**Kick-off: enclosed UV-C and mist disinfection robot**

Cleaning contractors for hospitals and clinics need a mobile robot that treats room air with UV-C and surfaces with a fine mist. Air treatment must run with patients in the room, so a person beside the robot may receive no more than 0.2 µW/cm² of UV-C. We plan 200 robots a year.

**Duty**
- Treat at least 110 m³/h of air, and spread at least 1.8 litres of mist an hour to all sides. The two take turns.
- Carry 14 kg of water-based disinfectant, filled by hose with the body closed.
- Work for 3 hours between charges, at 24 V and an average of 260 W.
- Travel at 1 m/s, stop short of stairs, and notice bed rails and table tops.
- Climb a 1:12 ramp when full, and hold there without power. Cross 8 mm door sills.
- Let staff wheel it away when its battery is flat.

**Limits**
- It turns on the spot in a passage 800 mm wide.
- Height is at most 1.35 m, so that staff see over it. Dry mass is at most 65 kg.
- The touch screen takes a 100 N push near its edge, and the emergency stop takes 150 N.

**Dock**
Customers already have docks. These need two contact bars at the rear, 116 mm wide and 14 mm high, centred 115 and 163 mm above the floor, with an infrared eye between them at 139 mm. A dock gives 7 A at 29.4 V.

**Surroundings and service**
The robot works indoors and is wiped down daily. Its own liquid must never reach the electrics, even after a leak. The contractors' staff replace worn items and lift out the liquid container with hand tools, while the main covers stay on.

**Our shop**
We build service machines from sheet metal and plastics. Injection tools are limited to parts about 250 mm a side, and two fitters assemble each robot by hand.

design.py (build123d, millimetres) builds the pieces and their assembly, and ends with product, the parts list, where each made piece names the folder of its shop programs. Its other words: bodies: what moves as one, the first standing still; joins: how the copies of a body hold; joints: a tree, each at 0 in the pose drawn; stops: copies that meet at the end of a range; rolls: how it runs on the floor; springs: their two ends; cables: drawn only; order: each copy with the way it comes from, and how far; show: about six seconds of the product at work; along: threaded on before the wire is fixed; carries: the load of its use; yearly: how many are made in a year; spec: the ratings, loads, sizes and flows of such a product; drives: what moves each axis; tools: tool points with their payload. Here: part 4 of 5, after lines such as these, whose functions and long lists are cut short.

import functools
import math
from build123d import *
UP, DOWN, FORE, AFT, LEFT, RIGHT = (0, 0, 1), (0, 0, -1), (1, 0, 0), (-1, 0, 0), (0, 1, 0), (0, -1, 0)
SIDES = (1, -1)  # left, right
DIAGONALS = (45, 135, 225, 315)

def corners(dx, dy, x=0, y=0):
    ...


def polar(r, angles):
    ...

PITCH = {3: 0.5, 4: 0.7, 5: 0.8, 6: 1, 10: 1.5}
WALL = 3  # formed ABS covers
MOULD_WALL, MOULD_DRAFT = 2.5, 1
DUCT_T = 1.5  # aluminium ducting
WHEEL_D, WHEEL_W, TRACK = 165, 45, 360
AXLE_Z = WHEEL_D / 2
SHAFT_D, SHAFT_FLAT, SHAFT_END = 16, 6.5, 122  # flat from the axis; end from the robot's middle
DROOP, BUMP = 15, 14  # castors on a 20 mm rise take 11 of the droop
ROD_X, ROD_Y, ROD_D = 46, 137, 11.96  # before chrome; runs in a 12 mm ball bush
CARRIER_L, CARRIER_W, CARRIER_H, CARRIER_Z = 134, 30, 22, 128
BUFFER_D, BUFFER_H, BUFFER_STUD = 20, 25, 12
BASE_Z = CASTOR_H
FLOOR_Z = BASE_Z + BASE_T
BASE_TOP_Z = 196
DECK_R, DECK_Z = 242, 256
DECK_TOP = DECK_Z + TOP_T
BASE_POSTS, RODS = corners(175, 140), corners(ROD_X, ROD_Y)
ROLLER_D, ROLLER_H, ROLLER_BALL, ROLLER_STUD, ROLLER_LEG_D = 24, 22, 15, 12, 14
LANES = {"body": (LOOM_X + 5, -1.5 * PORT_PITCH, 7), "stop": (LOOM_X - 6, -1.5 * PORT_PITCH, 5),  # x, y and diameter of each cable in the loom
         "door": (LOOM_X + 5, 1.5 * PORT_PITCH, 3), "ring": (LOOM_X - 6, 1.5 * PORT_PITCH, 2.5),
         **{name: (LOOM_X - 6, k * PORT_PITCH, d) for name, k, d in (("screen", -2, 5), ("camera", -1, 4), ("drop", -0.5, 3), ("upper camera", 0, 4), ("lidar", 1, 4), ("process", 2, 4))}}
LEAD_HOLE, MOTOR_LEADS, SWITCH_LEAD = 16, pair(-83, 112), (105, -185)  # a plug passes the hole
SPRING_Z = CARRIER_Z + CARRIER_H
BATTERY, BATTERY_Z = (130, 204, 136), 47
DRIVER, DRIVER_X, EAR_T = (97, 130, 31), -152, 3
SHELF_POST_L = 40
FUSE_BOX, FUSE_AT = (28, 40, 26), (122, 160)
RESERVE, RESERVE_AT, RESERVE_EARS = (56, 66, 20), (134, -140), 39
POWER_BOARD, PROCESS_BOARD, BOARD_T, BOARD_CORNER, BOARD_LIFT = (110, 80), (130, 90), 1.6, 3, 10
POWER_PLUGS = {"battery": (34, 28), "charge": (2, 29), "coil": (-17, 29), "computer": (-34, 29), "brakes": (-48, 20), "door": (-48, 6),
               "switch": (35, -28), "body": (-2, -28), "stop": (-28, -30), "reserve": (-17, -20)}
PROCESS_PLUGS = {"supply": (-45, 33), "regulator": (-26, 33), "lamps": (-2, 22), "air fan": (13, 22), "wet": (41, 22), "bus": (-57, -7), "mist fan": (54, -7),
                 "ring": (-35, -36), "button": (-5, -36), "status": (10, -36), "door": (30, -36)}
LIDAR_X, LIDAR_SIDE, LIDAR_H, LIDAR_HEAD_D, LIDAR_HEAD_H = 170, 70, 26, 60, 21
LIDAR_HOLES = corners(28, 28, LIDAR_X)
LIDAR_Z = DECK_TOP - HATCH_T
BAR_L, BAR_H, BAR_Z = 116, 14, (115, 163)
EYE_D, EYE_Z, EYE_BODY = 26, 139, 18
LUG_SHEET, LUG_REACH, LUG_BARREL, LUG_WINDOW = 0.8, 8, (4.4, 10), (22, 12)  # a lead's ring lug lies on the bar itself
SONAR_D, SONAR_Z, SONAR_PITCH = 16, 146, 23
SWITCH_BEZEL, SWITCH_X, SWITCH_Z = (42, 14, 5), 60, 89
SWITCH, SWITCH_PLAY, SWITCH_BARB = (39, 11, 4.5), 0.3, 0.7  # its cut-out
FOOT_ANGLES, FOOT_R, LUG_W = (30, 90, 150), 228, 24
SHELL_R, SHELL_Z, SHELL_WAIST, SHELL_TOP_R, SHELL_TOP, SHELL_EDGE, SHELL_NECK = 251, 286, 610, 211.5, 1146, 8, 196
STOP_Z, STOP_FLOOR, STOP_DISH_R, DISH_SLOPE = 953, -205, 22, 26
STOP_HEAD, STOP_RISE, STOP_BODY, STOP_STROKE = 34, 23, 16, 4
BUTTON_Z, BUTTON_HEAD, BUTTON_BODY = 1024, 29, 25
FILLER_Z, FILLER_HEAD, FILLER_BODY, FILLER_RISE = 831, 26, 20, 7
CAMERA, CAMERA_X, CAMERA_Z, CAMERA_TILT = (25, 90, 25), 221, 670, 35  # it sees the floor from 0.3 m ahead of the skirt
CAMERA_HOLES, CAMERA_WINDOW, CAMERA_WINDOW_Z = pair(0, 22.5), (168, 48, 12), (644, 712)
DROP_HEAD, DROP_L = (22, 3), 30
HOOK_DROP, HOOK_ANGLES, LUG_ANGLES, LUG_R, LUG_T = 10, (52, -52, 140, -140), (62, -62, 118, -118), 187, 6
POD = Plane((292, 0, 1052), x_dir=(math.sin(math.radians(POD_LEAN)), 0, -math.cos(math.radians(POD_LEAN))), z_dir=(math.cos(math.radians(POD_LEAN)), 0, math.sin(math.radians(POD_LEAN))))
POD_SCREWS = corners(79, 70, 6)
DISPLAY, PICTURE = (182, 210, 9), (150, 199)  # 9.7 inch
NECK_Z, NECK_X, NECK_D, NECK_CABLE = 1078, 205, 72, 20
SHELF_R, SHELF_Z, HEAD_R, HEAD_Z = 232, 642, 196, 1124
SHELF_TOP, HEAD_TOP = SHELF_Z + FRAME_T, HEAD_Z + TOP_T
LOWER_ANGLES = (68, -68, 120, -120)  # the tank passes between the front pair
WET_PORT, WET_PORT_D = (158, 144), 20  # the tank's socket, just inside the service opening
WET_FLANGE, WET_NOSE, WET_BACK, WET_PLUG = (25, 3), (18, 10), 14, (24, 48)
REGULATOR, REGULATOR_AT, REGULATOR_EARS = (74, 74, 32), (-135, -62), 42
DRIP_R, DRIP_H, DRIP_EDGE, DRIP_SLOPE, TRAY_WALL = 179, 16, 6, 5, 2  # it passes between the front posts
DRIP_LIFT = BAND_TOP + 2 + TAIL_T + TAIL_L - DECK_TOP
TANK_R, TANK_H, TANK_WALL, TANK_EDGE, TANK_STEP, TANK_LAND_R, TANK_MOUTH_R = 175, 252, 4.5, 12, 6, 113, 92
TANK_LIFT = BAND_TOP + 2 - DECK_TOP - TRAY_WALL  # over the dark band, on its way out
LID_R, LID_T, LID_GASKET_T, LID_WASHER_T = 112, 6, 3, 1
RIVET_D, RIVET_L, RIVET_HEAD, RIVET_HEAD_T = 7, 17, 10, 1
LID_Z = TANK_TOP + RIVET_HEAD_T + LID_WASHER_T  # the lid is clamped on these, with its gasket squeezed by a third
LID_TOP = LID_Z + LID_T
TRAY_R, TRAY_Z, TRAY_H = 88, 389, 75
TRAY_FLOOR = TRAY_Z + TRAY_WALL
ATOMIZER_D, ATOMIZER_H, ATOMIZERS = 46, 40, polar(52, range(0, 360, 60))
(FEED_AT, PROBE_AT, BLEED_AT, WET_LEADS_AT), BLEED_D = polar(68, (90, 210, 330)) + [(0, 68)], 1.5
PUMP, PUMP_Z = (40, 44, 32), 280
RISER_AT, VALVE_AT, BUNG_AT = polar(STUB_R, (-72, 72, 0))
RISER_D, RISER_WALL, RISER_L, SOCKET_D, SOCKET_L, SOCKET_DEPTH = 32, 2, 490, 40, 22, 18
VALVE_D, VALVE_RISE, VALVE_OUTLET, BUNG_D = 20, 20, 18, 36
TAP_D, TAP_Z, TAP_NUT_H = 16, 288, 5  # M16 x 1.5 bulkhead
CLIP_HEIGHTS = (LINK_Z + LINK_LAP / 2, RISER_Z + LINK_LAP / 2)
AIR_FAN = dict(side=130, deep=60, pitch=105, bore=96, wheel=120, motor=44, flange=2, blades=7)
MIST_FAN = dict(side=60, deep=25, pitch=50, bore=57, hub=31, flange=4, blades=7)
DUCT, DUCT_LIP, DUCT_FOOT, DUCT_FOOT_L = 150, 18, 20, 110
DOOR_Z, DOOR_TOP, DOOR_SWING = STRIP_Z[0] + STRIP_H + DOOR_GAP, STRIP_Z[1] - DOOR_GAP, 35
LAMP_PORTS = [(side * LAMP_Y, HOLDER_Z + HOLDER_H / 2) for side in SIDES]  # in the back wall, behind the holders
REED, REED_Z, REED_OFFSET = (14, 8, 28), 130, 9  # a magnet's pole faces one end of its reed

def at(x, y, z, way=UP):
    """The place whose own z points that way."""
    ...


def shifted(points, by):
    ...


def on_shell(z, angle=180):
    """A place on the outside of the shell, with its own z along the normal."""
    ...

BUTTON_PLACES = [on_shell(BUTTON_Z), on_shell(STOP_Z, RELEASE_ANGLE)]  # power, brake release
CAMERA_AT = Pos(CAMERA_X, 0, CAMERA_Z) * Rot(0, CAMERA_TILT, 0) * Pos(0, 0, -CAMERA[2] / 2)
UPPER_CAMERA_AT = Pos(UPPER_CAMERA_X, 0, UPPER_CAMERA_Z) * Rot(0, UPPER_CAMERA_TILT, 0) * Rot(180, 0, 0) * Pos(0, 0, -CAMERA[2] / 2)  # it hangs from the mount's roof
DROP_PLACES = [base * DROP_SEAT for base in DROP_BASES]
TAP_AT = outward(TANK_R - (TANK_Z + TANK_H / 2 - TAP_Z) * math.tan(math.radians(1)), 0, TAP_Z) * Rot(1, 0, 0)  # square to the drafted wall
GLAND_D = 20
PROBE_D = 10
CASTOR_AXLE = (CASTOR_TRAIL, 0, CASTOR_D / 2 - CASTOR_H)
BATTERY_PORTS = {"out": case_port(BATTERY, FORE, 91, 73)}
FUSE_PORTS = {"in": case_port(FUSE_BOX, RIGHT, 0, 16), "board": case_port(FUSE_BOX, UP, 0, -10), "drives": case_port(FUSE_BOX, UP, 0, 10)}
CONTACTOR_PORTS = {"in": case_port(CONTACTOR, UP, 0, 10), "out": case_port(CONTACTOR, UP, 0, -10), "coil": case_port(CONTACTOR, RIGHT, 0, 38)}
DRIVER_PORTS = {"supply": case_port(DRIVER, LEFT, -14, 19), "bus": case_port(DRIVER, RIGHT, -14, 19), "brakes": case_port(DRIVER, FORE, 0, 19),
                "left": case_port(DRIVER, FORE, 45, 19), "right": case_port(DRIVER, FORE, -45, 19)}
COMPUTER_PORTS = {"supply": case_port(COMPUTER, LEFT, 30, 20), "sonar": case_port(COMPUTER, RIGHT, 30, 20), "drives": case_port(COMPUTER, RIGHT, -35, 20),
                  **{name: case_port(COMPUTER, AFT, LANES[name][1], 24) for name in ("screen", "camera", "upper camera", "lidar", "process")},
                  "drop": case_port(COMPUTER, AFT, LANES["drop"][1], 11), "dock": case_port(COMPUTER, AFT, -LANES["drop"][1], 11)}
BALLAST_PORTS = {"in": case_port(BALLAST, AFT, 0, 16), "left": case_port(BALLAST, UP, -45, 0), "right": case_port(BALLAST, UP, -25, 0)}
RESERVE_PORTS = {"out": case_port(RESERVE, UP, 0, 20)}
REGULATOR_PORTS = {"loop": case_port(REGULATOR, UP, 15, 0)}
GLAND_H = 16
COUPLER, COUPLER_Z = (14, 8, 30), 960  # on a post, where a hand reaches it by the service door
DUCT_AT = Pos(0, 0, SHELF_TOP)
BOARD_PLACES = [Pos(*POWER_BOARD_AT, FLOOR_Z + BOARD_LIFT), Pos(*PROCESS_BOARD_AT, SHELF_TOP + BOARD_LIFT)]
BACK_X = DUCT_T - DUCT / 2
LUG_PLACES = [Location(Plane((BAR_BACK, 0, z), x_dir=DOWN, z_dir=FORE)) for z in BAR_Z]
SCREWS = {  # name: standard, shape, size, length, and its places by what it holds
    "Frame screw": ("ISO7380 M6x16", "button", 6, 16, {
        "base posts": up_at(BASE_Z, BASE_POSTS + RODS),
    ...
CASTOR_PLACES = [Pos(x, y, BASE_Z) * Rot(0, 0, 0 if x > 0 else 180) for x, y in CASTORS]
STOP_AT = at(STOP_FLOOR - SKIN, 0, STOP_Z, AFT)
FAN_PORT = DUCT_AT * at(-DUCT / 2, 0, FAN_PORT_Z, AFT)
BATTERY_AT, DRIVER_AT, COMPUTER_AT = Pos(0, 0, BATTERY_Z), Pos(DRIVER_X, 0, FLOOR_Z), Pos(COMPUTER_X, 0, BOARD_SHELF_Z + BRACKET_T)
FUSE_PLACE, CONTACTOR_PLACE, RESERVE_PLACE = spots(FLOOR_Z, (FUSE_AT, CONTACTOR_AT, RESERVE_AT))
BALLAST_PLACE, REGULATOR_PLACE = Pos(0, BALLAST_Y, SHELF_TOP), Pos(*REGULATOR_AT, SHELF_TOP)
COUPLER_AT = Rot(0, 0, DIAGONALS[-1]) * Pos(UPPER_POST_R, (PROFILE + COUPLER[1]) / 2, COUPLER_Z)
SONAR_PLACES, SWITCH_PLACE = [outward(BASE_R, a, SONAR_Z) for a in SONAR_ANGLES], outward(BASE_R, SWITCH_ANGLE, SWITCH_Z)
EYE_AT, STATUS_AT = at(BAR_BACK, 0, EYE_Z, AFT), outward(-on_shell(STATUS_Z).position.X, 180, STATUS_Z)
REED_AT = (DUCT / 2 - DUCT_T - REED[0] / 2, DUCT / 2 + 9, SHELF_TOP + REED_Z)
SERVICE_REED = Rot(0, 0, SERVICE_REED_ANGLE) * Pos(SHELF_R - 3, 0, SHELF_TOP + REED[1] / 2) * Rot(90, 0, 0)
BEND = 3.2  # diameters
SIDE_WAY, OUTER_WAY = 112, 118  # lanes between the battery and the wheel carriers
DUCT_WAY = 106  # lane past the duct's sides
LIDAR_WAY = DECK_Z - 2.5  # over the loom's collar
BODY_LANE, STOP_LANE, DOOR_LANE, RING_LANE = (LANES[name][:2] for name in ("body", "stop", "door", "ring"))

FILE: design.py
def lead(d, *path, finish="black rubber"):
    """A cable along a path whose corners are bent round."""
    path = [Vector(p) for p in path]
    ways = [(b - a).normalized() for a, b in zip(path, path[1:])]
    points = [(path[0], ways[0])]
    for corner, a, b in zip(path[1:], ways, ways[1:]):
        reach = BEND * d * math.tan(math.radians(a.get_angle(b)) / 2)
        points += [(corner - a * reach, a), (corner + b * reach, b)]
    points = [p for p, q in zip(points, points[1:] + [(path[-1], 0)]) if (p[0] - q[0]).length > 1 or p is points[0]] + [(path[-1], ways[-1])]
    return {"d": d, "finish": finish, "through": [["frame", [round(v, 1) for v in p], [round(v, 3) for v in way]] for p, way in points]}


def out(place, run, floor=1):
    """From a socket's floor straight out."""
    return [(place * Pos(0, 0, z)).position for z in (floor, run)]


def into(place, run, floor=1):
    return out(place, run, floor)[::-1]


def behind(place, depth, run=24):
    """Straight into the back of a fitting."""
    return into(place, -depth - run, -depth)


def power_plug(name, z, pin=0):
    x, y, top = (BOARD_PLACES[0] * Pos(*POWER_PLUGS[name], BOARD_T)).position
    return [(x + pin, y, top), (x + pin, y, z)]


def process_plug(name, z):
    x, y, top = (BOARD_PLACES[1] * Pos(*PROCESS_PLUGS[name], BOARD_T)).position
    return [(x, y, top), (x, y, z)]


def rising(port, z, *path):
    """A data cable out of the computer's back, up its lane, and on."""
    (x, y, d), start = LANES[port], out(COMPUTER_AT * COMPUTER_PORTS[port], 1)[0]
    return lead(d, start, (x, y, start.Z), (x, y, z), *path, finish=DATA)


def sonar(n, z, y=0):
    return behind(SONAR_PLACES[n] * Pos(y, z), WALL + 12.25, 22)


def drop_back(n, y):
    return behind(DROP_PLACES[n] * Pos(0, y), DROP_L)


def camera_back(place, y):
    return into(place * at(-CAMERA[0] / 2, y, CAMERA[2] / 2, AFT), 18, 0)


def motor_lead(side, hand):
    """Its first bend rides with the shaft; from there it hangs in a free loop up to the grommet."""
    x, y = MOTOR_LEADS[side < 0]
    socket = into(DRIVER_AT * DRIVER_PORTS[hand], x - DRIVER_X - DRIVER[0] / 2)
    bend = lead(5, (0, side * SHAFT_END, AXLE_Z), (0, side * (SHAFT_END - 16.5), AXLE_Z), (x / 2, side * (SHAFT_END - 16.5), AXLE_Z - 28))["through"]
    cable = lead(5, (x, y, BASE_Z - 2), (x, y, socket[0].Z), *socket)
    return {**cable, "through": [[f"{hand} carrier", *point[1:]] for point in (bend[0], bend[-2])] + cable["through"]}


def battery_lead(side, finish):
    path = [*out(BATTERY_AT * BATTERY_PORTS["out"], FUSE_AT[0] - BATTERY[0] / 2), into(FUSE_PLACE * FUSE_PORTS["in"], 30)[1]]
    return lead(4.6, *[p + Vector(0, 0, side * 2.6) for p in path], finish=finish)


def reserve_lead(side, finish):
    pin, z = side * 1.25, 140
    return lead(2, *power_plug("reserve", z, pin), *into(Pos(pin, 0) * RESERVE_PLACE * RESERVE_PORTS["out"], z - FLOOR_Z - RESERVE[2]), finish=finish)


def wet_lead(spot, drop, *path):
    """From under the lid's gland, at its own depth under the lid across the tray."""
    (x, y), z = shifted([spot], WET_LEADS_AT)[0], LID_Z - drop
    return lead(3, (x, y, LID_Z - GLAND_H), (x, y, z), (*path[0][:2], z), *path)


RED, BLUE, DATA = "red rubber", "blue rubber", "grey rubber"
BAR_LUGS = [place * Pos(0, LUG_REACH, LUG_BARREL[1] - 2) for place in LUG_PLACES]
LAMP_ENTRIES = [DUCT_AT * at(BACK_X, y, z, AFT) for y, z in LAMP_PORTS]
SCREEN_X = POD.origin.X - (MOULD_WALL + DISPLAY[2] + (NECK_Z - POD.origin.Z) * POD.z_dir.Z) / POD.z_dir.X
WET_LOOM, FAN_LANE, FAN_TAIL = shifted([(0, 3), (0, -4)], WET_PORT) + shifted([(0, -7)], WET_LEADS_AT)
SOCKET_BACK, PLUG_BACK, LOW_WAY = SHELF_Z + WET_BACK, SHELF_Z - WET_FLANGE[1] - WET_PLUG[1], SHELF_TOP + 12  # the last passes under the lamps' way out
CABLES = {
    "battery plus": battery_lead(1, RED),
    "battery minus": battery_lead(-1, "black rubber"),
    "drive feed": lead(8, *out(FUSE_PLACE * FUSE_PORTS["drives"], 58), *into(CONTACTOR_PLACE * CONTACTOR_PORTS["in"], 38), finish=RED),  # it lies on the wheel guard
    "driver feed": lead(8, *out(CONTACTOR_PLACE * CONTACTOR_PORTS["out"], 30), (DRIVER_X - 14, 105, 180), *into(DRIVER_AT * DRIVER_PORTS["supply"], 40), finish=RED),
    "board feed": lead(6, *out(FUSE_PLACE * FUSE_PORTS["board"], 45), *power_plug("battery", 175)[::-1], finish=RED),
    "left motor": motor_lead(1, "left"),
    "right motor": motor_lead(-1, "right"),
    "main switch": lead(5, *power_plug("switch", 160), (*SWITCH_LEAD, 160), (*SWITCH_LEAD, SWITCH_Z - 3), *into(SWITCH_PLACE * at((SWITCH[0] - SWITCH_PLAY) / 2, 0, -14, FORE), 22, 0), finish=RED),
    "charge plus": lead(3, *power_plug("charge", 160, 2.5), (112, OUTER_WAY, 160), (-190, OUTER_WAY, 160), (-216, 70, BAR_Z[1]), *into(BAR_LUGS[1], 12, 0), finish=RED),
    "charge minus": lead(3, *power_plug("charge", 154, -2.5), (106, OUTER_WAY, 154), (-185, OUTER_WAY, 154), (-207, 75, BAR_Z[0] + 3), *into(BAR_LUGS[0], 20, 0)),
    "coil": lead(4, *power_plug("coil", 142), (95, OUTER_WAY, 142), *into(CONTACTOR_PLACE * CONTACTOR_PORTS["coil"], 22)),
    "brake feed": lead(4, *power_plug("brakes", 136), (90, SIDE_WAY, 136), (-88, SIDE_WAY, 136), (-88, 30, 136), *into(DRIVER_AT * DRIVER_PORTS["brakes"], 15), finish=RED),
    "reserve plus": reserve_lead(-1, RED),
    "reserve minus": reserve_lead(1, "black rubber"),
    "computer": lead(4, *power_plug("computer", 169), (85, SIDE_WAY, 169), *into(COMPUTER_AT * COMPUTER_PORTS["supply"], 60), finish=RED),
    "drive bus": lead(4, *out(COMPUTER_AT * COMPUTER_PORTS["drives"], 40), *into(DRIVER_AT * DRIVER_PORTS["bus"], 27), finish=DATA),
    "sonars": lead(3, *out(COMPUTER_AT * COMPUTER_PORTS["sonar"], 36), (-90, -88, 142), (-70, -OUTER_WAY, 142), (75, -OUTER_WAY, 142), *sonar(0, -7), finish=DATA),
    "sonar link 1": lead(3, *sonar(0, 5)[::-1], (165, -105, SONAR_Z + 5), *sonar(1, 5), finish=DATA),
    "sonar link 2": lead(3, *sonar(1, -7)[::-1], (205, 45, SONAR_Z - 7), (165, 105, SONAR_Z - 7), *sonar(2, -7), finish=DATA),
    "docking eye": lead(3, *out(COMPUTER_AT * COMPUTER_PORTS["dock"], 40), *behind(EYE_AT, 10, 21), finish=DATA),
    "lidar": rising("lidar", LIDAR_WAY, (-60, LANES["lidar"][1], LIDAR_WAY), (-10, 120, LIDAR_WAY), (40, LANES["lidar"][1], LIDAR_WAY),  # its slack lets the hatch lift out
                    (LIDAR_X - LIDAR_SIDE / 2, LANES["lidar"][1], LIDAR_WAY)),
    "body feed": lead(LANES["body"][2], *power_plug("body", 157), (95, -SIDE_WAY, 157), (BODY_LANE[0], -SIDE_WAY, 157), (*BODY_LANE, 157), (*BODY_LANE, 745), *process_plug("supply", 745)[::-1], finish=RED),
    "stop loop": lead(LANES["stop"][2], *power_plug("stop", 148), (85, -SIDE_WAY, 148), (-200, -SIDE_WAY, 148), (STOP_LANE[0], -80, 148), (*STOP_LANE, 148), (*STOP_LANE, 860), (STOP_FLOOR + 58, STOP_LANE[1], 920),
                      *behind(STOP_AT, 30, 28), finish="yellow rubber"),
    "reset": lead(3, (STOP_FLOOR + 23, 0, STOP_Z + 5.5), (STOP_FLOOR + 23, 0, STOP_Z + 30), *behind(on_shell(BUTTON_Z) * Pos(0, -7), 26, 16), finish="yellow rubber"),
    "release": lead(3, (STOP_FLOOR + 23, 5.5, STOP_Z), (STOP_FLOOR + 23, 30, STOP_Z), (-140, 62, STOP_Z), (-90, 110, STOP_Z - 4), *behind(BUTTON_PLACES[1], 26), finish="yellow rubber"),
    "service door": lead(LANES["door"][2], *power_plug("door", 180), (85, SIDE_WAY, 180), (-75, SIDE_WAY, 180), (DOOR_LANE[0], 70, 180), (*DOOR_LANE, 180), (*DOOR_LANE, 662), (-100, DUCT_WAY, 662), (150, DUCT_WAY, 662),
                         (175, 128, SHELF_TOP + REED[1] / 2), *behind(SERVICE_REED, REED[2] / 2, 13), finish="yellow rubber"),
    "process bus": rising("process", 705, *process_plug("bus", 705)[::-1]),
    "depth camera": rising("camera", 755, (-95, -DUCT_WAY, 755), (80, -DUCT_WAY, LOW_WAY), (140, -DUCT_WAY + 6, LOW_WAY), (165, -36, LOW_WAY + 20), *camera_back(CAMERA_AT, -36)),
    "drop sensors": rising("drop", 763, (-95, -DUCT_WAY, 763), (80, -DUCT_WAY, LOW_WAY + 7), (150, -DUCT_WAY + 6, LOW_WAY + 7), (170, -60, LOW_WAY + 20), *drop_back(1, -3)),
    "drop link": lead(3, *drop_back(1, 3)[::-1], *drop_back(0, -3), finish=DATA),
    "upper camera": rising("upper camera", 771, (-95, -DUCT_WAY, 771), (80, -DUCT_WAY, LOW_WAY + 14), (125, -DUCT_WAY + 6, LOW_WAY + 14), (155, -22, LOW_WAY + 30), *camera_back(UPPER_CAMERA_AT, 22)),
    "screen": rising("screen", 772, (-100, -DUCT_WAY, 800), (90, -DUCT_WAY, 820), (135, -100, 850), *behind(COUPLER_AT, COUPLER[2] / 2 - 1, 60)),
    "screen tail": lead(LANES["screen"][2], *out(COUPLER_AT, 60, COUPLER[2] / 2 - 1), (178, -40, NECK_Z), (178, 0, NECK_Z), (SCREEN_X, 0, NECK_Z), finish=DATA),
    "regulator": lead(6, *process_plug("regulator", 732), (-100, 100, 732), *into(REGULATOR_PLACE * REGULATOR_PORTS["loop"], 732 - SHELF_TOP - REGULATOR[2]), finish=RED),
    "light ring": lead(LANES["ring"][2], *process_plug("ring", 678), (*RING_LANE, 678), (*RING_LANE, DECK_TOP + 18), (-math.sqrt((DECK_R + 1) ** 2 - RING_LANE[1] ** 2), RING_LANE[1], DECK_TOP + 1.4), finish=BLUE),
    "air fan": lead(4, *process_plug("air fan", 705), (-98, 92, 705), *into(FAN_PORT, 23, AIR_FAN["wheel"] / 2 - DUCT / 2), finish=BLUE),
    "power button": lead(3, *process_plug("button", 760), (-100, 95, 760), (-160, 30, 760), (-160, 30, 980), *behind(on_shell(BUTTON_Z), 26), finish=DATA),
    "status light": lead(4, *process_plug("status", 770), (-100, 103, 770), (-150, 42, 770), (-150, 42, 1010), *behind(STATUS_AT, WALL + 9.6, 36), finish=DATA),
    "door switch": lead(3, *process_plug("door", 700), (*REED_AT[:2], 730), (*REED_AT[:2], REED_AT[2] - 14), finish=DATA),
    "ballast": lead(4, *process_plug("lamps", 692), (-88, 100, 692), (-88, -120, 692), *into(BALLAST_PLACE * BALLAST_PORTS["in"], 34), finish=RED),
    "left lamp": lead(4, *out(BALLAST_PLACE * BALLAST_PORTS["left"], 60), (-102, -95, 738), *into(LAMP_ENTRIES[0], 28, 0), finish="white rubber"),
    "right lamp": lead(4, *out(BALLAST_PLACE * BALLAST_PORTS["right"], 42), (-92, -100, 716), *into(LAMP_ENTRIES[1], 19, 0), finish="white rubber"),
    "mist fan": lead(4, *process_plug("mist fan", 690), (130, 160, 690), (*FAN_LANE, 690), (*FAN_LANE, SOCKET_BACK), finish=BLUE),
    "wet loom": lead(6, *process_plug("wet", 712), (*WET_LOOM, 712), (*WET_LOOM, SOCKET_BACK)),
    "tank lead": lead(7, (*WET_PORT, PLUG_BACK), (*WET_PORT, LID_TOP + 34), (*WET_LEADS_AT, LID_TOP + 34), (*WET_LEADS_AT, LID_TOP + 8)),
    "fan tail": lead(4, (*FAN_TAIL, LID_TOP + 8), (*FAN_TAIL, LID_TOP + 23), (0, MIST_FAN["side"] / 2, LID_TOP + 23), finish=BLUE),
    "pump": wet_lead((-9, 9), 39, (-14, TRAY_R + 10, TRAY_Z - 20), (-14, 72, 335), (-14, 72, PUMP_Z + PUMP[2])),
    "float switch": wet_lead((0, 11), 54, (*PROBE_AT, TRAY_Z + 10)),
    **{f"atomizer {n}": wet_lead(spot, drop, (*polar(36, [60 * n - 60])[0], TRAY_FLOOR + ATOMIZER_H))
       for n, (spot, drop) in enumerate((((13, -2), 41), ((5, -10), 35), ((-5, -10), 35), ((-13, -2), 41), ((-5, 0), 47), ((5, 0), 47)), 1)},
}

# ---------------------------------------------------------------- the product

def made(material, finish, *names):
    return {name: {"folder": name.lower().replace(" ", "_"), "material": material, "finish": finish} for name in names}


def bought(name, material, finish, grams, **more):
    return {"bought": name, "material": material, "finish": finish, "grams": grams, **more}


def thread(male, d, pitch, start, end):
    return {"male": male, "d": d, "pitch": pitch, "from": list(start), "to": list(end)}


def tapped(d, points, start, end):
    return [thread(False, d, PITCH[d], (x, y, start), (x, y, end)) for x, y in points]


def barrel(d, pitch, start, end):
    return [thread(True, d, pitch, (0, 0, start), (0, 0, end))]


def nut(d, pitch, height):
    return [thread(False, d, pitch, (0, 0, 0), (0, 0, height))]


def each(name, *numbers):
    return [f"{name}-{n}" for n in (numbers if len(numbers) > 1 else range(1, numbers[0] + 1))]


def screws_of(name, what):
    """The copies of a screw that hold one thing, each with its place."""
    places = [(key, place) for key, group in SCREWS[name][4].items() for place in group]
    return [(f"{name}-{n}", place) for n, (key, place) in enumerate(places, 1) if key == what]


def put(names, way=UP, travel=60):
    return {"put": [names] if isinstance(names, str) else names, "from": list(way), "travel": travel}


def drive(name, what, travel=0):
    """One step for each way that those screws point."""
    ways = {}
    for copy, place in screws_of(name, what):
        ways.setdefault(tuple(round(v, 4) + 0 for v in Plane(place).z_dir), []).append(copy)
    return [put(names, way, travel or SCREWS[name][3] + 2) for way, names in ways.items()]


def group(name, *steps):
    return {"group": name, "steps": list(steps)}


def normal(place, way=1):
    return [way * v for v in Plane(place).z_dir]


WHITE, GREY, BLACK = "white plastic", "#55555a plastic", "black plastic"
MOTOR = "hub motor 6.5 inch with spring-applied 3 N m brake, brushless, 24 V 160 W, 8 N m, 18 A peak, 1400-line encoder, TPU tread"
CASTOR = "swivel castor, stem 75 x 25, M10 x 25, 60 kg"
LIDAR = "lidar scanner with brushless motor, 25 m, 10 Hz, 5 V 2 W"
AIR_BLOWER = "backward-curved centrifugal fan with brushless motor, 120 x 54, in its frame, 24 V 50 W, 5300 rpm, 320 m3/h, 600 Pa"
MIST_BLOWER = "axial fan with brushless motor, 60 x 60 x 25, IP68, 24 V 5 W, 6800 rpm, 65 m3/h, 135 Pa"
STOP = "emergency stop button 16 mm, 34 mm head, twist release, 2 NC, 24 V 3 A"
BUTTON = "panel push button 25 mm, momentary, two-pole, flush, 24 V 3 A"
FILLER = "panel quick coupling with shut-off valve, push-in for 12 mm tube"
PROBE = "float switch on a 107 mm stem, PP, 24 V 0.5 A"
CONNECTOR = "circular connector, 9 pins, keyed, IP68, M20 panel socket and cable plug with coupling ring, 60 V 5 A"
GLAND = "sealed cable splitter, nine leads, M20 bulkhead, 24 V 6 A"

PIECES = {
    **made("mild steel S235", "black paint", "Base plate"),
    **made("mild steel S235", "zinc steel", "Shaft clamp", "Screen bracket"),
    **made("steel DC01", "zinc steel", "Battery cradle", "Battery guard", "Computer shelf", "Skirt tab", "Door bracket"),
    **made("steel DC01", "#55555a paint", "Disc cap"),
    **made("stainless steel 304", "stainless steel", "Tank strap"),
    **made("stainless steel 316", "stainless steel", "Splash baffle"),
    **made("free-cutting steel 11SMnPb30", "zinc steel", "Base post", "Deck post"),

    **made("hardened shaft steel", "chrome", "Guide rod"),
    **made("spring steel", "blackened steel", "Wheel spring"),
    **made("aluminium 6061-T6", "aluminium", "Wheel carrier", "Roller leg"),
    **made("aluminium 6063-T6", "aluminium", "Lower post", "Upper post", "Outlet sleeve", "Crown spacer"),
    **made("aluminium 5052-H32", "aluminium", "Base top", "Deck", "Shelf", "Head plate", "Filter holder", "Lamp duct", "Lamp door", "Screen plate", "Wheel guard", "Lidar hatch"),
    **made("aluminium 5052-H32", "black anodised aluminium", "Light trap", "Trap baffle", "Duct strip"),
    **made("brass C360", "black", "Charging bar"),
    **made("ABS", WHITE, "Front skirt", "Rear skirt", "Base cover", "Pedestal", "Front shell", "Rear shell", "Service door", "Disc", "Pod back", "Pod bezel", "Seam tab"),
    **made("ABS", GREY, "Crown", "Nozzle", "Cowl"),
    **made("ABS", "light grey plastic", "Riser", "Tank stub", "Manifold", "Manifold lid", "Nozzle stub", "Loom collar"),
    **made("ABS", "#38383c plastic", "Side panel"),
    **made("PC", "clear #2f8fe0", "Light ring"),
    **made("acrylic", "clear", "Camera pane"),
    **made("acetal (POM)", WHITE, "Pod neck"),
    **made("PA12", BLACK, "Dock carrier", "Panel foot", "Shell hook", "Shell lug", "Camera mount"),
    **made("HDPE", WHITE, "Tank", "Tray hanger"),
    **made("PP", "light grey plastic", "Tank lid"),
    **made("PVC", "grey plastic", "Drip tray", "Mist tray", "Feed pipe", "Overflow pipe"),
    "Check flap": {**made("PET", "clear", "Check flap")["Check flap"], "flexible": True},
    **made("rubber NBR", "black rubber", "Stop washer", "Loom comb"),
    **made("foam", "black foam", "Battery pad", "Strap pad", "Lid gasket", "Filter seal", "Nozzle gasket", "Rim seal"),
    **made("FR4", "green", "Power board", "Process board"),
    "Motor stator": bought(MOTOR, "steel", "steel", 1350),
    "Motor brake": bought(MOTOR, "steel", "blackened steel", 450),
    "Motor rotor": bought(MOTOR, "aluminium", "black paint", 1300),
    "Tyre": bought(MOTOR, "rubber", "black rubber", 350),
    "Castor head": bought(CASTOR, "steel", "black paint", 69, threads=barrel(10, 1.5, 0, 25)),
    "Castor fork": bought(CASTOR, "steel", "black paint", 118),
    "Castor wheel": bought(CASTOR, "rubber", "black rubber", 101),
    "Castor washer": {"bought": "ISO7089 M10"},
    "Washer": {"bought": "ISO7089 M4"},
    "Lid washer": {"bought": "ISO7089 M5", "material": "stainless steel 316", "finish": "stainless steel"},
    "Lock nut": {"bought": "ISO10511 M4", "material": "stainless steel 316", "finish": "stainless steel"},
    "Rivet nut": bought("blind rivet nut M5, flat head, closed end, sheet 3-5.5", "stainless steel 316", "stainless steel", 3, threads=tapped(5, [(0, 0)], -6, 2 - RIVET_L)),
    "Castor nut": {"bought": "ISO7040 M10"},
    "Guide bush": bought("linear ball bush LMH12L, 12 x 21 x 57, oval flange, sealed, 657 N", "steel", "steel", 105),
    "Buffer": bought("rubber buffer 20 x 25, stud M6 x 12", "rubber", "black rubber", 18, threads=barrel(6, 1, 0, -BUFFER_STUD)),
    "Ball roller": bought("ball transfer unit, 15 mm stainless ball, housing 24 mm, stud M6 x 12, 500 N", "steel", "zinc steel", 40, threads=barrel(6, 1, 0, -ROLLER_STUD)),
    "Battery": bought("lithium-ion battery pack 7S, 24 V 40 Ah, 50 A, with protection circuit and thermistor", "plastic", "#2456a6 plastic", 6500),
    "Reserve battery": bought("primary lithium battery pack, 8 x CR2, 24 V 0.8 Ah, in a hard case with a flange, with protection circuit and thermistor fuse", "plastic", "#2456a6 plastic", 110),
    "Main fuse": bought("two-pole distribution block with MIDI fuses, 50 A and 20 A, 32 V", "plastic", BLACK, 60),
    "Contactor": bought("two-pole DC contactor 60 A with pre-charge stage and mirror contact, coil 24 V 2 W, 18-32 V", "plastic", BLACK, 160),
    "Motor driver": bought("two-channel hub servo driver, 24 V, 2 x 15 A, 30 A peak, CAN, two brake outputs on a supply of their own, with a forced-release input, 20-48 V", "aluminium", "black anodised aluminium", 430),
    "Computer": bought("fanless navigation computer with inertial unit and Wi-Fi, 24 V 18 W, 9-36 V", "aluminium", "dark grey paint", 520),
    "Regulator": bought("potted buck-boost converter 74 x 74 x 32, 18-36 V in, 24 V 10 A out", "aluminium", "aluminium", 280),
    "Screen coupler": bought("USB-C cable coupler, socket to socket, self-adhesive, 20 V 3 A", "plastic", BLACK, 5),
    "Ring lug": bought("right-angle crimp ring terminal M4, for 1.5 mm2", "copper", "tin", 1),
    "Drop sensor": bought("time-of-flight floor sensor M18, 2 m, RS485, 5 V 0.1 W", "plastic", BLACK, 14, threads=barrel(EYE_BODY, 1, 0, -DROP_L)),
    "Shelf standoff": bought("brass spacer pillar M4, 40 long, with an 8 mm stud", "brass", "brass", 14, threads=barrel(4, 0.7, 0, -8) + tapped(4, [(0, 0)], SHELF_POST_L, SHELF_POST_L - 8)),
    "Board standoff": bought("brass spacer pillar M3, 10 long, with a 6 mm stud", "brass", "brass", 2, threads=barrel(3, 0.5, 0, -6) + tapped(3, [(0, 0)], BOARD_LIFT, BOARD_LIFT - 8)),
    "Ring spacer": bought("spacer sleeve 8 x 4.3 x 10, nylon", "PA6", WHITE, 0.4),
    "Dock eye": bought("infrared docking sensor M18, 5 V 0.1 W", "plastic", BLACK, 12, threads=barrel(EYE_BODY, 1, 0, -10)),
    "Eye nut": bought("panel nut M18 x 1", "plastic", BLACK, 1, threads=nut(EYE_BODY, 1, 4)),
    "Sonar": bought("ultrasonic range sensor, two 16 mm transducers, RS485, 5 V 0.1 W", "plastic", "dark grey plastic", 18),
    "Main switch": bought("snap-in rocker switch 42 x 14, cut-out 39 x 11, 1-pole, 24 V 16 A", "plastic", BLACK, 12),
    "LED strip": bought("flexible LED strip 5.6 mm, 128 blue LEDs, constant current, IP65, 24 V 8 W, 20-30 V", "plastic", "#6fe0ff plastic", 25),
    "Lidar base": bought(LIDAR, "plastic", BLACK, 130, threads=tapped(3, shifted(LIDAR_HOLES, (-LIDAR_X, 0)), 0, -8)),
    "Lidar head": bought(LIDAR, "plastic", BLACK, 60),
    "Depth camera": bought("depth camera 90 x 25 x 25, USB, 5 V 2 W", "aluminium", "dark grey paint", 75, threads=tapped(3, CAMERA_HOLES, 0, 6)),
    "Display": bought("touch display 9.7 inch with cover glass, USB-C, 12 V 5 W", "glass", "black glass", 420, threads=tapped(3, POD_SCREWS, -DISPLAY[2], 6 - DISPLAY[2])),
    "Stop button": bought(STOP, "plastic", "light grey plastic", 12, threads=barrel(STOP_BODY, 1, 0, -16)),
    "Stop head": bought(STOP, "plastic", "#d8281e plastic", 8),
    "Stop nut": bought("panel nut M16 x 1", "plastic", BLACK, 1, threads=nut(STOP_BODY, 1, 4)),
    "Power button": bought(BUTTON, "stainless steel", "light grey paint", 35, threads=barrel(BUTTON_BODY - 0.2, 1, 0, -26)),
    "Release button": bought(BUTTON, "stainless steel", "light grey paint", 35, threads=barrel(BUTTON_BODY - 0.2, 1, 0, -26)),
    "Button nut": bought("panel nut M25 x 1", "brass", "nickel", 8, threads=nut(BUTTON_BODY - 0.2, 1, 4)),
    "Status light": bought("two-bar LED indicator, 5 V 0.1 W", "plastic", "dark grey plastic", 5),
    "Filler": bought(FILLER, "PP", BLACK, 12, threads=barrel(FILLER_BODY, 1.5, 0, -16)),
    "Filler nut": bought("panel nut M20 x 1.5", "PA6", BLACK, 2, threads=nut(FILLER_BODY, 1.5, 5)),
    "Fill hose": bought("polyurethane tube 12 x 9", "TPU", WHITE, 36, flexible=True),
    "Drain hose": bought("silicone hose 10 x 7", "silicone", "clear", 8, flexible=True),
    "Hose tail": bought("PVC hose tail 7 mm, with a flange to cement", "PVC", "grey plastic", 1),
    "Drain funnel": bought("PVC reducing socket 17 mm, with a flange and a 7 mm hose tail", "PVC", "grey plastic", 3),
    "Drip lip": bought("soft PVC drip profile 7 x 4.4, self-adhesive", "PVC", "clear", 22, flexible=True),
    "Tap hose": bought("polyurethane tube 12 x 9", "TPU", WHITE, 25, flexible=True),
    "Link hose": bought("silicone hose 32 x 38", "silicone", "blue rubber", 33),
    "Hose clip": bought("worm-drive hose clip 25-40, 9 wide", "stainless steel 316", "stainless steel", 16),
    "Riser socket": bought("ABS solvent-weld socket with spigot, for 32 mm pipe", "ABS", "light grey plastic", 12),
    "Float valve": bought("upright float valve, M20 bulkhead, push-in for 12 mm tube, 4 bar", "PP", WHITE, 40, threads=barrel(VALVE_D, 1.5, 0, VALVE_RISE)),
    "Bung": bought("silicone bung for a 36 mm hole, bored for a 12 mm tube", "silicone", "blue rubber", 15),
    "Drain tap": bought("angle ball valve, female M16 x 1.5 with its seal, push-in for 12 mm tube", "PP", BLACK, 18, threads=[thread(False, TAP_D, 1.5, (0, 0, TAP_NUT_H + 1), (0, 0, TAP_D))]),
    "Drain bulkhead": bought("tank connector M16 x 1.5 with suction elbow", "PP", BLACK, 7, threads=barrel(TAP_D, 1.5, -TANK_WALL, TAP_D)),
    "Bulkhead nut": bought("panel nut M16 x 1.5", "PP", BLACK, 1, threads=nut(TAP_D, 1.5, TAP_NUT_H)),
    "Riser seal": bought("silicone grommet for a 36 mm hole, 32 mm pipe", "silicone", "blue rubber", 3),
    "Bulkhead seal": bought("flat silicone washer 16 x 24 x 3", "silicone", "blue rubber", 1),
    "Lead grommet": bought("rubber grommet for a 16 mm hole in 4 mm sheet, 12 mm bore", "rubber", "black rubber", 1),
    "Tank socket": bought(CONNECTOR, "PA6", BLACK, 12, threads=barrel(WET_PORT_D, 1.5, 0, -WET_BACK) + barrel(WET_NOSE[0], 1, WET_FLANGE[1], WET_FLANGE[1] + WET_NOSE[1])),
    "Tank plug": bought(CONNECTOR, "PA6", BLACK, 20, threads=nut(WET_NOSE[0], 1, WET_NOSE[1] + 2)),
    "Duct grommet": bought("silicone grommet for a 12 mm hole in 1.5 mm sheet, 8 mm bore", "silicone", "black rubber", 0.6),
    "Atomizer": bought("ultrasonic atomizing head 46 x 40, 1.7 MHz, 24 V 16 W, 350 ml/h, 316 case, with level cut-out", "stainless steel 316", "stainless steel", 130, threads=tapped(4, [(0, 0)], 0, 10)),
    "Pump": bought("submersible brushless pump, 24 V 4 W, 240 l/h", "PP", BLACK, 85),
    "Level probe": bought(PROBE, "PP", WHITE, 20, threads=barrel(PROBE_D, 1.5, 0, 10)),
    "Probe nut": bought("plastic nut M10", "PP", WHITE, 1, threads=nut(PROBE_D, 1.5, 4)),
    "Lead gland": bought(GLAND, "PP", BLACK, 25, threads=barrel(GLAND_D, 1.5, 0, LID_T + 8)),
    "Gland nut": bought("panel nut M20 x 1.5", "PA6", BLACK, 2, threads=nut(GLAND_D, 1.5, 5)),
    "Mist fan frame": bought(MIST_BLOWER, "PBT", BLACK, 38),
    "Mist fan rotor": bought(MIST_BLOWER, "PBT", "dark grey plastic", 26),
    "Air fan frame": bought(AIR_BLOWER, "steel", "zinc steel", 420),
    "Air fan rotor": bought(AIR_BLOWER, "PBT", "dark grey plastic", 190),
    "Filter": bought("mini-pleat air filter H11, 200 x 200 x 45, 0.5 m2", "card", "white", 240),
    "UV lamp": bought("UV-C lamp PL-L 24 W, 253.7 nm, ozone-free, 2G11", "glass", "clear #b9a8ff", 75),
    "Lamp holder": bought("lamp holder 2G11, surface mount, 250 V 2 A", "PBT", WHITE, 20),
    "Lamp clip": bought("spring clip for 2G11 lamps", "stainless spring steel 301", "stainless steel", 5, flexible=True),
    "Ballast": bought("electronic ballast, 24 V DC in, for two 24 W lamps", "aluminium", "aluminium", 190),
    "Door switch": bought("reed interlock switch, self-adhesive, 24 V 0.5 A", "plastic", WHITE, 6),
    "Door magnet": {"bought": "MAGNET 10x3"},
    "Cap magnet": {"bought": "MAGNET 10x3"},
    **{name: {"bought": spec[0]} for name, spec in SCREWS.items()},
    **{name: {"bought": SCREWS[name][0], "material": "stainless steel 316", "finish": "stainless steel"} for name in ("Wet screw", "Fan screw", "Hanger screw", "Lid screw", "Small screw", "Door screw", "Crown screw")},
}

BODIES = {"frame": ["Base plate-1"], "air impeller": ["Air fan rotor-1"], "mist impeller": ["Mist fan rotor-1"], "scanner": ["Lidar head-1"], "stop head": ["Stop head-1"]}
JOINTS = [
    {"name": "air fan", "type": "hinge", "on": "frame", "moves": "air impeller", "at": [0, 0, SHELF_TOP + AIR_FAN["deep"] / 2], "axis": UP},
    {"name": "mist fan", "type": "hinge", "on": "frame", "moves": "mist impeller", "at": [0, 0, LID_TOP + MIST_FAN["deep"] / 2], "axis": UP},
    {"name": "scan", "type": "hinge", "on": "frame", "moves": "scanner", "at": [LIDAR_X, 0, LIDAR_Z - LIDAR_H], "axis": UP},
    {"name": "stop", "type": "slide", "on": "frame", "moves": "stop head", "at": [STOP_FLOOR, 0, STOP_Z], "axis": FORE, "range": [0, STOP_STROKE], "holds_by": ["Stop head-1", "Stop button-1"]},
]
DRIVES = [
    {"joint": "air fan", "by": ["Air fan frame-1", "Air fan rotor-1"], "rated": 0.06, "peak": 0.12, "speed": 31800},
    {"joint": "mist fan", "by": ["Mist fan frame-1", "Mist fan rotor-1"], "rated": 0.004, "peak": 0.008, "speed": 40800},
    {"joint": "scan", "by": ["Lidar base-1", "Lidar head-1"], "rated": 0.005, "peak": 0.01, "speed": 3600},
]
STOPS = [{"joint": "stop", "at": end, "between": ["Stop head-1", "Stop button-1"]} for end in (0, STOP_STROKE)]
SPRINGS, WHEELS, DRIVE_UNITS, JOINS = [], [], [], []

for n, (side, hand) in enumerate(zip(SIDES, ("left", "right")), 1):
    rods, carrier, wheel = (n, n + 2), f"{hand} carrier", f"{hand} wheel"
    bushes = each("Guide bush", *rods)
    BODIES[carrier] = [f"Wheel carrier-{n}", f"Shaft clamp-{n}", f"Motor stator-{n}", f"Motor brake-{n}", *bushes,
                       *dict(screws_of("Clamp screw", f"{hand} clamp") + screws_of("Bush screw", f"{hand} bushes"))]
    BODIES[wheel] = [f"Motor rotor-{n}", f"Tyre-{n}"]
    JOINTS += [{"name": f"{hand} suspension", "type": "slide", "on": "frame", "moves": carrier, "at": [0, side * ROD_Y, CARRIER_Z + CARRIER_H / 2], "axis": UP, "range": [-DROOP, BUMP]},
               {"name": wheel, "type": "hinge", "on": carrier, "moves": wheel, "at": [0, side * TRACK / 2, AXLE_Z], "axis": LEFT}]
    DRIVES.append({"joint": wheel, "by": [f"Motor stator-{n}", f"Motor rotor-{n}"], "rated": 8, "peak": 15, "speed": 1200, "brake": True})
    STOPS += [{"joint": f"{hand} suspension", "at": end, "between": [bushes[0], f"Stop washer-{k}"]} for end, k in ((-DROOP, n), (BUMP, n + 4))]
    SPRINGS += [{"copy": f"Wheel spring-{k}", "from": ["frame", [*RODS[k - 1], BASE_TOP_Z]], "to": [carrier, [*RODS[k - 1], SPRING_Z]]} for k in rods]
    WHEELS.append([wheel, f"Tyre-{n}"])
    JOINS += [[f"Stop washer-{k + level}", f"Guide rod-{k}", "press"] for k in rods for level in (0, 4)]
    DRIVE_UNITS.append(group(f"{hand} drive", put(f"Wheel carrier-{n}"), put(bushes, DOWN), *drive("Bush screw", f"{hand} bushes"),
                             put([f"Motor stator-{n}", f"Motor brake-{n}", f"Motor rotor-{n}", f"Tyre-{n}"], (0, side, 0)), put(f"Shaft clamp-{n}", DOWN, 20), *drive("Clamp screw", f"{hand} clamp")))

for n, place in enumerate(CASTOR_PLACES, 1):
    BODIES[f"castor fork {n}"], BODIES[f"castor wheel {n}"] = [f"Castor fork-{n}"], [f"Castor wheel-{n}"]
    JOINTS += [{"name": f"swivel {n}", "type": "hinge", "on": "frame", "moves": f"castor fork {n}", "at": place.position, "axis": UP},
               {"name": f"castor {n}", "type": "hinge", "on": f"castor fork {n}", "moves": f"castor wheel {n}", "at": (place * Pos(CASTOR_AXLE)).position, "axis": LEFT}]
    WHEELS.append([f"castor {n}", f"Castor wheel-{n}"])

JOINS += [
    ["Battery pad-1", "Battery guard-1", "glue"], ["Pedestal-1", "Base cover-1", "glue"], ["LED strip-1", "Deck-1", "glue"],
    ["Main switch-1", "Front skirt-1", "snap"], *[[sonar, "Front skirt-1", "glue"] for sonar in each("Sonar", 3)],
    ["Feed pipe-1", "Mist tray-1", "glue"], ["Overflow pipe-1", "Mist tray-1", "glue"],  # solvent cement on PVC
    ["Pump-1", "Feed pipe-1", "press"],  # should it creep, the tank's floor stops it with half of its socket still on the pipe
    *[[ring, "Base plate-1", "snap"] for ring in each("Lead grommet", 3)], ["Duct grommet-1", "Lamp duct-1", "snap"],
    ["Riser seal-1", "Tank-1", "snap"], ["Tank stub-1", "Riser seal-1", "press"], ["Bung-1", "Tank-1", "press"], ["Tap hose-1", "Drain tap-1", "press"], ["Tap hose-1", "Bung-1", "press"],
    ["Link hose-1", "Tank stub-1", "press"], ["Link hose-1", "Riser-1", "press"], *[[clip, "Link hose-1", "clamp"] for clip in each("Hose clip", 2)],
    ["Drip tray-1", "Deck-1", "rests"], ["Hose tail-1", "Drip tray-1", "glue"], ["Drain funnel-1", "Deck-1", "glue"], ["Drain hose-1", "Drain funnel-1", "press"],
    ["Loom collar-1", "Base cover-1", "glue"], ["Loom collar-2", "Light ring-1", "glue"], *[["Drip lip-1", panel, "glue"] for panel in each("Side panel", 2)],
    ["Riser-1", "Riser socket-1", "glue"], ["Riser socket-1", "Manifold-1", "glue"], ["Manifold-1", "Manifold lid-1", "glue"], *[[stub, "Manifold lid-1", "glue"] for stub in each("Nozzle stub", 4)],
    ["Lead grommet-4", "Screen bracket-1", "snap"], ["Loom comb-1", "Deck-1", "glue"], ["Loom comb-2", "Shelf-1", "glue"],
    *[[ring, "Tank-1", "crimp"] for ring in each("Rivet nut", 6)], ["Strap pad-1", "Tank strap-1", "glue"],
    ["Fill hose-1", "Filler-1", "press"], ["Fill hose-1", "Float valve-1", "press"],  # a collet and an O-ring grip each end of the tube
    ["Door switch-2", "Shelf-1", "glue"], ["Door magnet-2", "Service door-1", "glue"], ["Screen coupler-1", "Upper post-4", "glue"], ["Outlet sleeve-1", "Head plate-1", "glue"],
    ["Rim seal-1", "Front shell-1", "glue"], ["Rim seal-2", "Rear shell-1", "glue"],
    ["Door switch-1", "Lamp duct-1", "glue"], ["Door magnet-1", "Lamp door-1", "glue"], ["Filter seal-1", "Shelf-1", "glue"], *[[f"Lamp clip-{n}", f"UV lamp-{n}", "clamp"] for n in (1, 2)],
    *[[f"UV lamp-{n}", f"Lamp holder-{n}", "press"] for n in (1, 2)],  # the pins are plugged into sprung contacts
    *[[f"Panel foot-{n}", f"Side panel-{(n + 2) // 3}", "glue"] for n in range(1, 7)],
    *[[f"{name}-{n}", "Front shell-1" if n < 3 else "Rear shell-1", "glue"] for name in ("Shell hook", "Shell lug") for n in range(1, 5)],
    *[[pane, "Service door-1", "glue"] for pane in each("Camera pane", 2)], ["Status light-1", "Rear shell-1", "glue"], ["Cap magnet-1", "Disc-1", "glue"], ["Disc cap-1", "Cap magnet-1", "magnet"],
    *[[f"Seam tab-{n}", "Front shell-1" if n < 3 else "Rear shell-1", "glue"] for n in range(1, 7)], ["Pod bezel-1", "Display-1", "glue"],
]  # ABS and PVC are solvent cemented, nylon is bonded with methacrylate, and sensors, magnets, sleeve, funnel and the ring's collar with silicone; the rest is self-adhesive


def inward(angle):
    return (-math.cos(math.radians(angle)), -math.sin(math.radians(angle)), 0)


def shell_fittings(numbers, tabs):
    return ([put(f"{name}-{n}", inward(angles[n - 1]), 30) for name, angles in (("Shell hook", HOOK_ANGLES), ("Shell lug", LUG_ANGLES)) for n in numbers]
            + [put(f"Seam tab-{n}", (0, -SIDES[(n - 1) % 2], 0), 20) for n in tabs])


def fan_nuts(first):
    """Into a fan's open corners, from the side."""
    return [put(f"Lock nut-{n}", Vector(corner).normalized(), 20) for n, corner in enumerate(corners(1, 1), first)]


def post_buffers(first, angles, way):
    return [put(f"Buffer-{n}", inward(a + 90 - 90 * way), 14) for n, a in enumerate(angles, first)]


def by_door(names, *first):
    """After its first moves, out to the front."""
    return {"put": [names] if isinstance(names, str) else list(names), "path": [*first, [2 * SHELL_R, 0, 0]]}


ORDER = [
    {"put": ["Base plate-1"]}, put(each("Lead grommet", 3), UP, 20),
    put(each("Base post", 4) + each("Guide rod", 4)), *drive("Frame screw", "base posts"),
    put(each("Roller leg", 4), DOWN), *drive("Frame screw", "rollers"), put(each("Ball roller", 4), DOWN, 20),
    *[put([f"Castor head-{n}", f"Castor fork-{n}", f"Castor wheel-{n}"], DOWN, 40) for n in range(1, 5)], put(each("Castor washer", 4)), put(each("Castor nut", 4)),
    put(each("Stop washer", 4), UP, 100), *DRIVE_UNITS, put("@left drive", UP, 210), put("@right drive", UP, 210), put(each("Wheel spring", 4)), put(each("Stop washer", 5, 6, 7, 8), UP, 20),
    put(each("Wheel guard", 2), UP, 100), *drive("Bracket screw", "wheel guards"),
    group("guard", put("Battery guard-1"), put("Battery pad-1", DOWN, 90)), put("@guard", UP, 100), *drive("Bracket screw", "guard"),
    put(["Main fuse-1", "Contactor-1", "Reserve battery-1", "Motor driver-1"], UP, 100), *drive("Bracket screw", "base units"), put(each("Shelf standoff", 4)),
    group("dock", put("Dock carrier-1"), put(each("Charging bar", 2) + ["Dock eye-1"], AFT, 30), put("Eye nut-1", FORE, 20), *drive("Cover screw", "bars"),
          put(each("Ring lug", 2), FORE, 20), put(each("Washer", 9, 10), FORE, 20), *drive("Bracket screw", "lugs")), put("@dock", UP, 100), *drive("Cover screw", "dock"),
    group("computer", put("Computer shelf-1"), put("Computer-1"), *drive("Cover screw", "computer"), put(each("Lock nut", 4), DOWN, 10)), put("@computer"), *drive("Bracket screw", "computer shelf"),
    put(each("Board standoff", 4)), put("Power board-1", UP, 100), *drive("Small screw", "power board"),
    group("base top", put("Base top-1"), put(each("Deck post", 6)), *drive("Flush screw", "deck posts"), put(each("Skirt tab", 2), DOWN, 20), *drive("Bracket screw", "tabs")),
    put("@base top", UP, 140), *drive("Flush screw", "base top"),
    group("base cover", put("Base cover-1"), put("Loom collar-1", UP, 20), put("Pedestal-1")), put("@base cover", UP, 80), *drive("Cover screw", "base cover"),
    group("light ring", put("Light ring-1"), put("Loom collar-2", UP, 40)),
    group("deck", put("Deck-1"), put("LED strip-1", UP, 20), put(each("Lower post", 4)), *drive("Frame screw", "deck"), put("Drain funnel-1", DOWN, 20),
          put(each("Ring spacer", 4), DOWN, 20), put("@light ring", DOWN, 80), *drive("Ring screw", "light ring")),
    put("@deck", UP, 80), *drive("Flush screw", "deck"), put("Loom comb-1", UP, 20), {"put": ["Drain hose-1"], "in_place": "threaded"},
    group("lidar", put("Lidar hatch-1"), put(["Lidar base-1", "Lidar head-1"], DOWN), *drive("Lidar screw", "lidar")),
    group("mist tray", put("Mist tray-1"), put(["Overflow pipe-1", "Feed pipe-1"], DOWN, 100), put("Pump-1", DOWN, 30), put("Level probe-1", DOWN, 30), put("Probe nut-1", UP, 80),
          put(each("Atomizer", 6), UP, 90), *drive("Wet screw", "atomizers"), put(each("Tray hanger", 3), UP, 90), *drive("Hanger screw", "tray")),
    group("mist module", put("Tank lid-1"), put(["Mist fan frame-1", "Mist fan rotor-1"]), *fan_nuts(5), put("Check flap-1", DOWN, 10), *drive("Fan screw", "mist fan"), put(["Splash baffle-1", "Lead gland-1"], DOWN, 30),
          *drive("Fan screw", "baffle"), put(each("Lock nut", 9, 10) + ["Gland nut-1"]), put("@mist tray", DOWN), *drive("Hanger screw", "hangers")),
    group("bulkhead", put("Drain bulkhead-1"), put("Bulkhead seal-1", normal(TAP_AT), 30)),
    group("tank", put("Tank-1"), put(each("Rivet nut", 6), UP, 20), put(["Riser seal-1", "Bung-1", "Lid gasket-1"], UP, 20), put("Tank stub-1", UP, 20),
          {"put": ["@bulkhead"], "path": [Vector(normal(TAP_AT, -30)), [0, 0, 100], [-110, 0, 0], [0, 0, 200]]}, put("Bulkhead nut-1", normal(TAP_AT), 20), put("Drain tap-1", normal(TAP_AT), 20),
          {"put": ["Float valve-1"], "path": [[0, 0, -2 * VALVE_RISE], [-VALVE_AT[0], -VALVE_AT[1], 0], [0, 0, 200]]}, put("Gland nut-2", UP, 30),
          put(each("Lid washer", 6), UP, 20), put("@mist module", UP, 300), *drive("Lid screw", "lid")),
    group("drip tray", put("Drip tray-1"), put("Hose tail-1", DOWN, 20)),
    *post_buffers(1, LOWER_ANGLES[2:], 1), *post_buffers(3, LOWER_ANGLES, -1),
    *[group(f"panel {n}", put(f"Side panel-{n}"), *[put(f"Panel foot-{3 * n - 2 + k}", inward(side * a), 30) for k, a in enumerate(FOOT_ANGLES)]) for n, side in enumerate(SIDES, 1)],
    put("@panel 1", UP, 400), put("@panel 2", UP, 400), *drive("Cover screw", "panels"), {"put": ["Drip lip-1"], "in_place": "wound"},
    group("duct", put("Lamp duct-1"), put("Duct grommet-1", AFT, 20), put(each("Lamp holder", 2) + each("Lamp clip", 2), FORE, 160), *drive("Sheet screw", "holders"),
          put("Light trap-1", FORE, 160), put("Trap baffle-1", FORE, 100), *drive("Sheet screw", "traps"), put("Door switch-1", AFT, 20), put(each("Duct strip", 2), FORE, 20), *drive("Sheet screw", "strip")),
    group("camera", put("Camera mount-1"), put("Depth camera-1", Plane(CAMERA_AT).x_dir, 40), put("Depth camera-2", Plane(UPPER_CAMERA_AT).x_dir, 40), *drive("Small screw", "camera", 25),
          *[step for n, place in enumerate(DROP_PLACES, 1) for step in (put(f"Drop sensor-{n}", normal(place), 40), put(f"Eye nut-{n + 1}", normal(place, -1), 40))]),
    group("air module", put("Shelf-1"), put("Tank socket-1", DOWN, 20), put(["Gland nut-3", "Door switch-2"], UP, 20), put(["Air fan frame-1", "Air fan rotor-1"]), *drive("Bracket screw", "air fan", 70), put("@camera"), *drive("Cover screw", "camera mount"),
          put("@duct", UP, 80), *drive("Bracket screw", "duct foot"), put(each("Upper post", 4)), *drive("Frame screw", "upper posts"), put("Screen coupler-1", inward(DIAGONALS[2]), 20),
          put(["Ballast-1", "Regulator-1"]), *drive("Bracket screw", "shelf units"), put(each("Board standoff", 5, 6, 7, 8)), put("Process board-1"), *drive("Small screw", "process board"),
          put("Filter seal-1", DOWN), put(["Filter holder-1", *each("Door bracket", 2)], DOWN), *drive("Bracket screw", "filter"), *drive("Bracket screw", "door brackets")),
    put("@air module"), *drive("Frame screw", "shelf"), put("Loom comb-2", UP, 20),
    group("manifold", put("Manifold lid-1"), put(each("Nozzle stub", 4), UP, 20), put("Manifold-1", DOWN), put("Riser socket-1", DOWN, 20), put("Riser-1", DOWN, 30)),
    group("head", put("Head plate-1"), put("@manifold", DOWN), *drive("Cover screw", "manifold"), put(each("Nozzle gasket", 4), UP, 20), put(each("Nozzle", 4), UP, 20),
          put(each("Washer", 8), UP, 10), *drive("Cover screw", "nozzles")),
    put("@head", UP, RISER_L + 60), *drive("Frame screw", "head plate"), *drive("Bracket screw", "duct head", 50),
    group("rear shell", put("Rear shell-1"), *shell_fittings((3, 4), (3, 4, 5, 6)), put("Rim seal-2", FORE, 30), put(["Stop button-1", "Stop head-1"], AFT), put("Stop nut-1", FORE), put("Status light-1", FORE, 20),
          *[step for n, (name, place) in enumerate(zip(("Power button-1", "Release button-1"), BUTTON_PLACES), 1) for step in (put(name, normal(place), 40), put(f"Button nut-{n}", normal(place, -1), 40))],
          put("Filler-1", normal(on_shell(FILLER_Z)), 40), put("Filler nut-1", normal(on_shell(FILLER_Z), -1), 40), put("Fill hose-1", normal(on_shell(FILLER_Z), -1), 20)),
    {"put": ["@rear shell"], "path": [[0, 0, HOOK_DROP], [-300, 0, 0]]},
    group("pod", put("Pod neck-1"), put("Pod back-1", POD.z_dir, 30), put("Screen plate-1", POD.z_dir, 30), *drive("Neck screw", "pod"), put("Display-1", POD.z_dir, 30), *drive("Small screw", "pod"), put("Pod bezel-1", POD.z_dir, 30)),
    group("front shell", put("Front shell-1"), *shell_fittings((1, 2), (1, 2)), put("Rim seal-1", AFT, 30), put("@pod", FORE), put("Screen bracket-1", AFT),
          put("Lead grommet-4", AFT, 20), *drive("Neck screw", "bracket")),
    {"put": ["@front shell"], "path": [[0, 0, HOOK_DROP], [300, 0, 0]]}, *drive("Cover screw", "shell"), *drive("Cover screw", "screen"),
    put("Outlet sleeve-1", UP, 80), put(each("Crown spacer", 7), UP, 80), put("Crown-1"), *drive("Crown screw", "crown"),
    put("Cowl-1"), *drive("Cowl screw", "cowl"), put("Disc-1"), *drive("Sheet screw", "disc"), put("Cap magnet-1"), put("Disc cap-1"),
    # Lidar, drip tray, tank, lamps and filter go in last, by the service opening, as they are changed
    by_door("@lidar", [0, 0, 100]), by_door(dict(screws_of("Lidar screw", "hatch")), [0, 0, 50]), by_door("@drip tray", [0, 0, DRIP_LIFT]),
    by_door("@tank", [0, 0, TANK_LIFT]), group("strap", put("Tank strap-1"), put("Strap pad-1", FORE, 30)), by_door("@strap", [0, 0, TANK_LIFT + TRAY_WALL]), by_door(each("Strap screw", 2), [0, 0, 50]),
    *[by_door(f"Hose clip-{n}", [0, 0, sum(CLIP_HEIGHTS) / 2 - z]) for n, z in enumerate(CLIP_HEIGHTS, 1)], {"put": ["Link hose-1"], "in_place": "threaded"}, {"put": ["Tap hose-1"], "in_place": "threaded"},
    by_door("Tank plug-1", [0, 0, -WET_NOSE[1] - 2], [0, 0, -20]),
    *[{"put": [f"UV lamp-{n}"], "path": [[0, 0, 8], [205, 0, 0], [0, side * 62, 0], [0, 0, -54], [115, 0, 0], [0, 0, -80], [120, 0, 0]]} for n, side in enumerate(SIDES, 1)],
    group("door", put("Lamp door-1"), put("Door magnet-1", FORE, 20)),
    {"put": ["@door"], "turn": {"at": [DUCT / 2 + DUCT_T, 0, SHELF_TOP + DOOR_TOP], "axis": RIGHT, "angle": DOOR_SWING}, "path": [Vector(0, 0, -250).rotate(Axis.Y, -DOOR_SWING), [200, 0, 0]]},
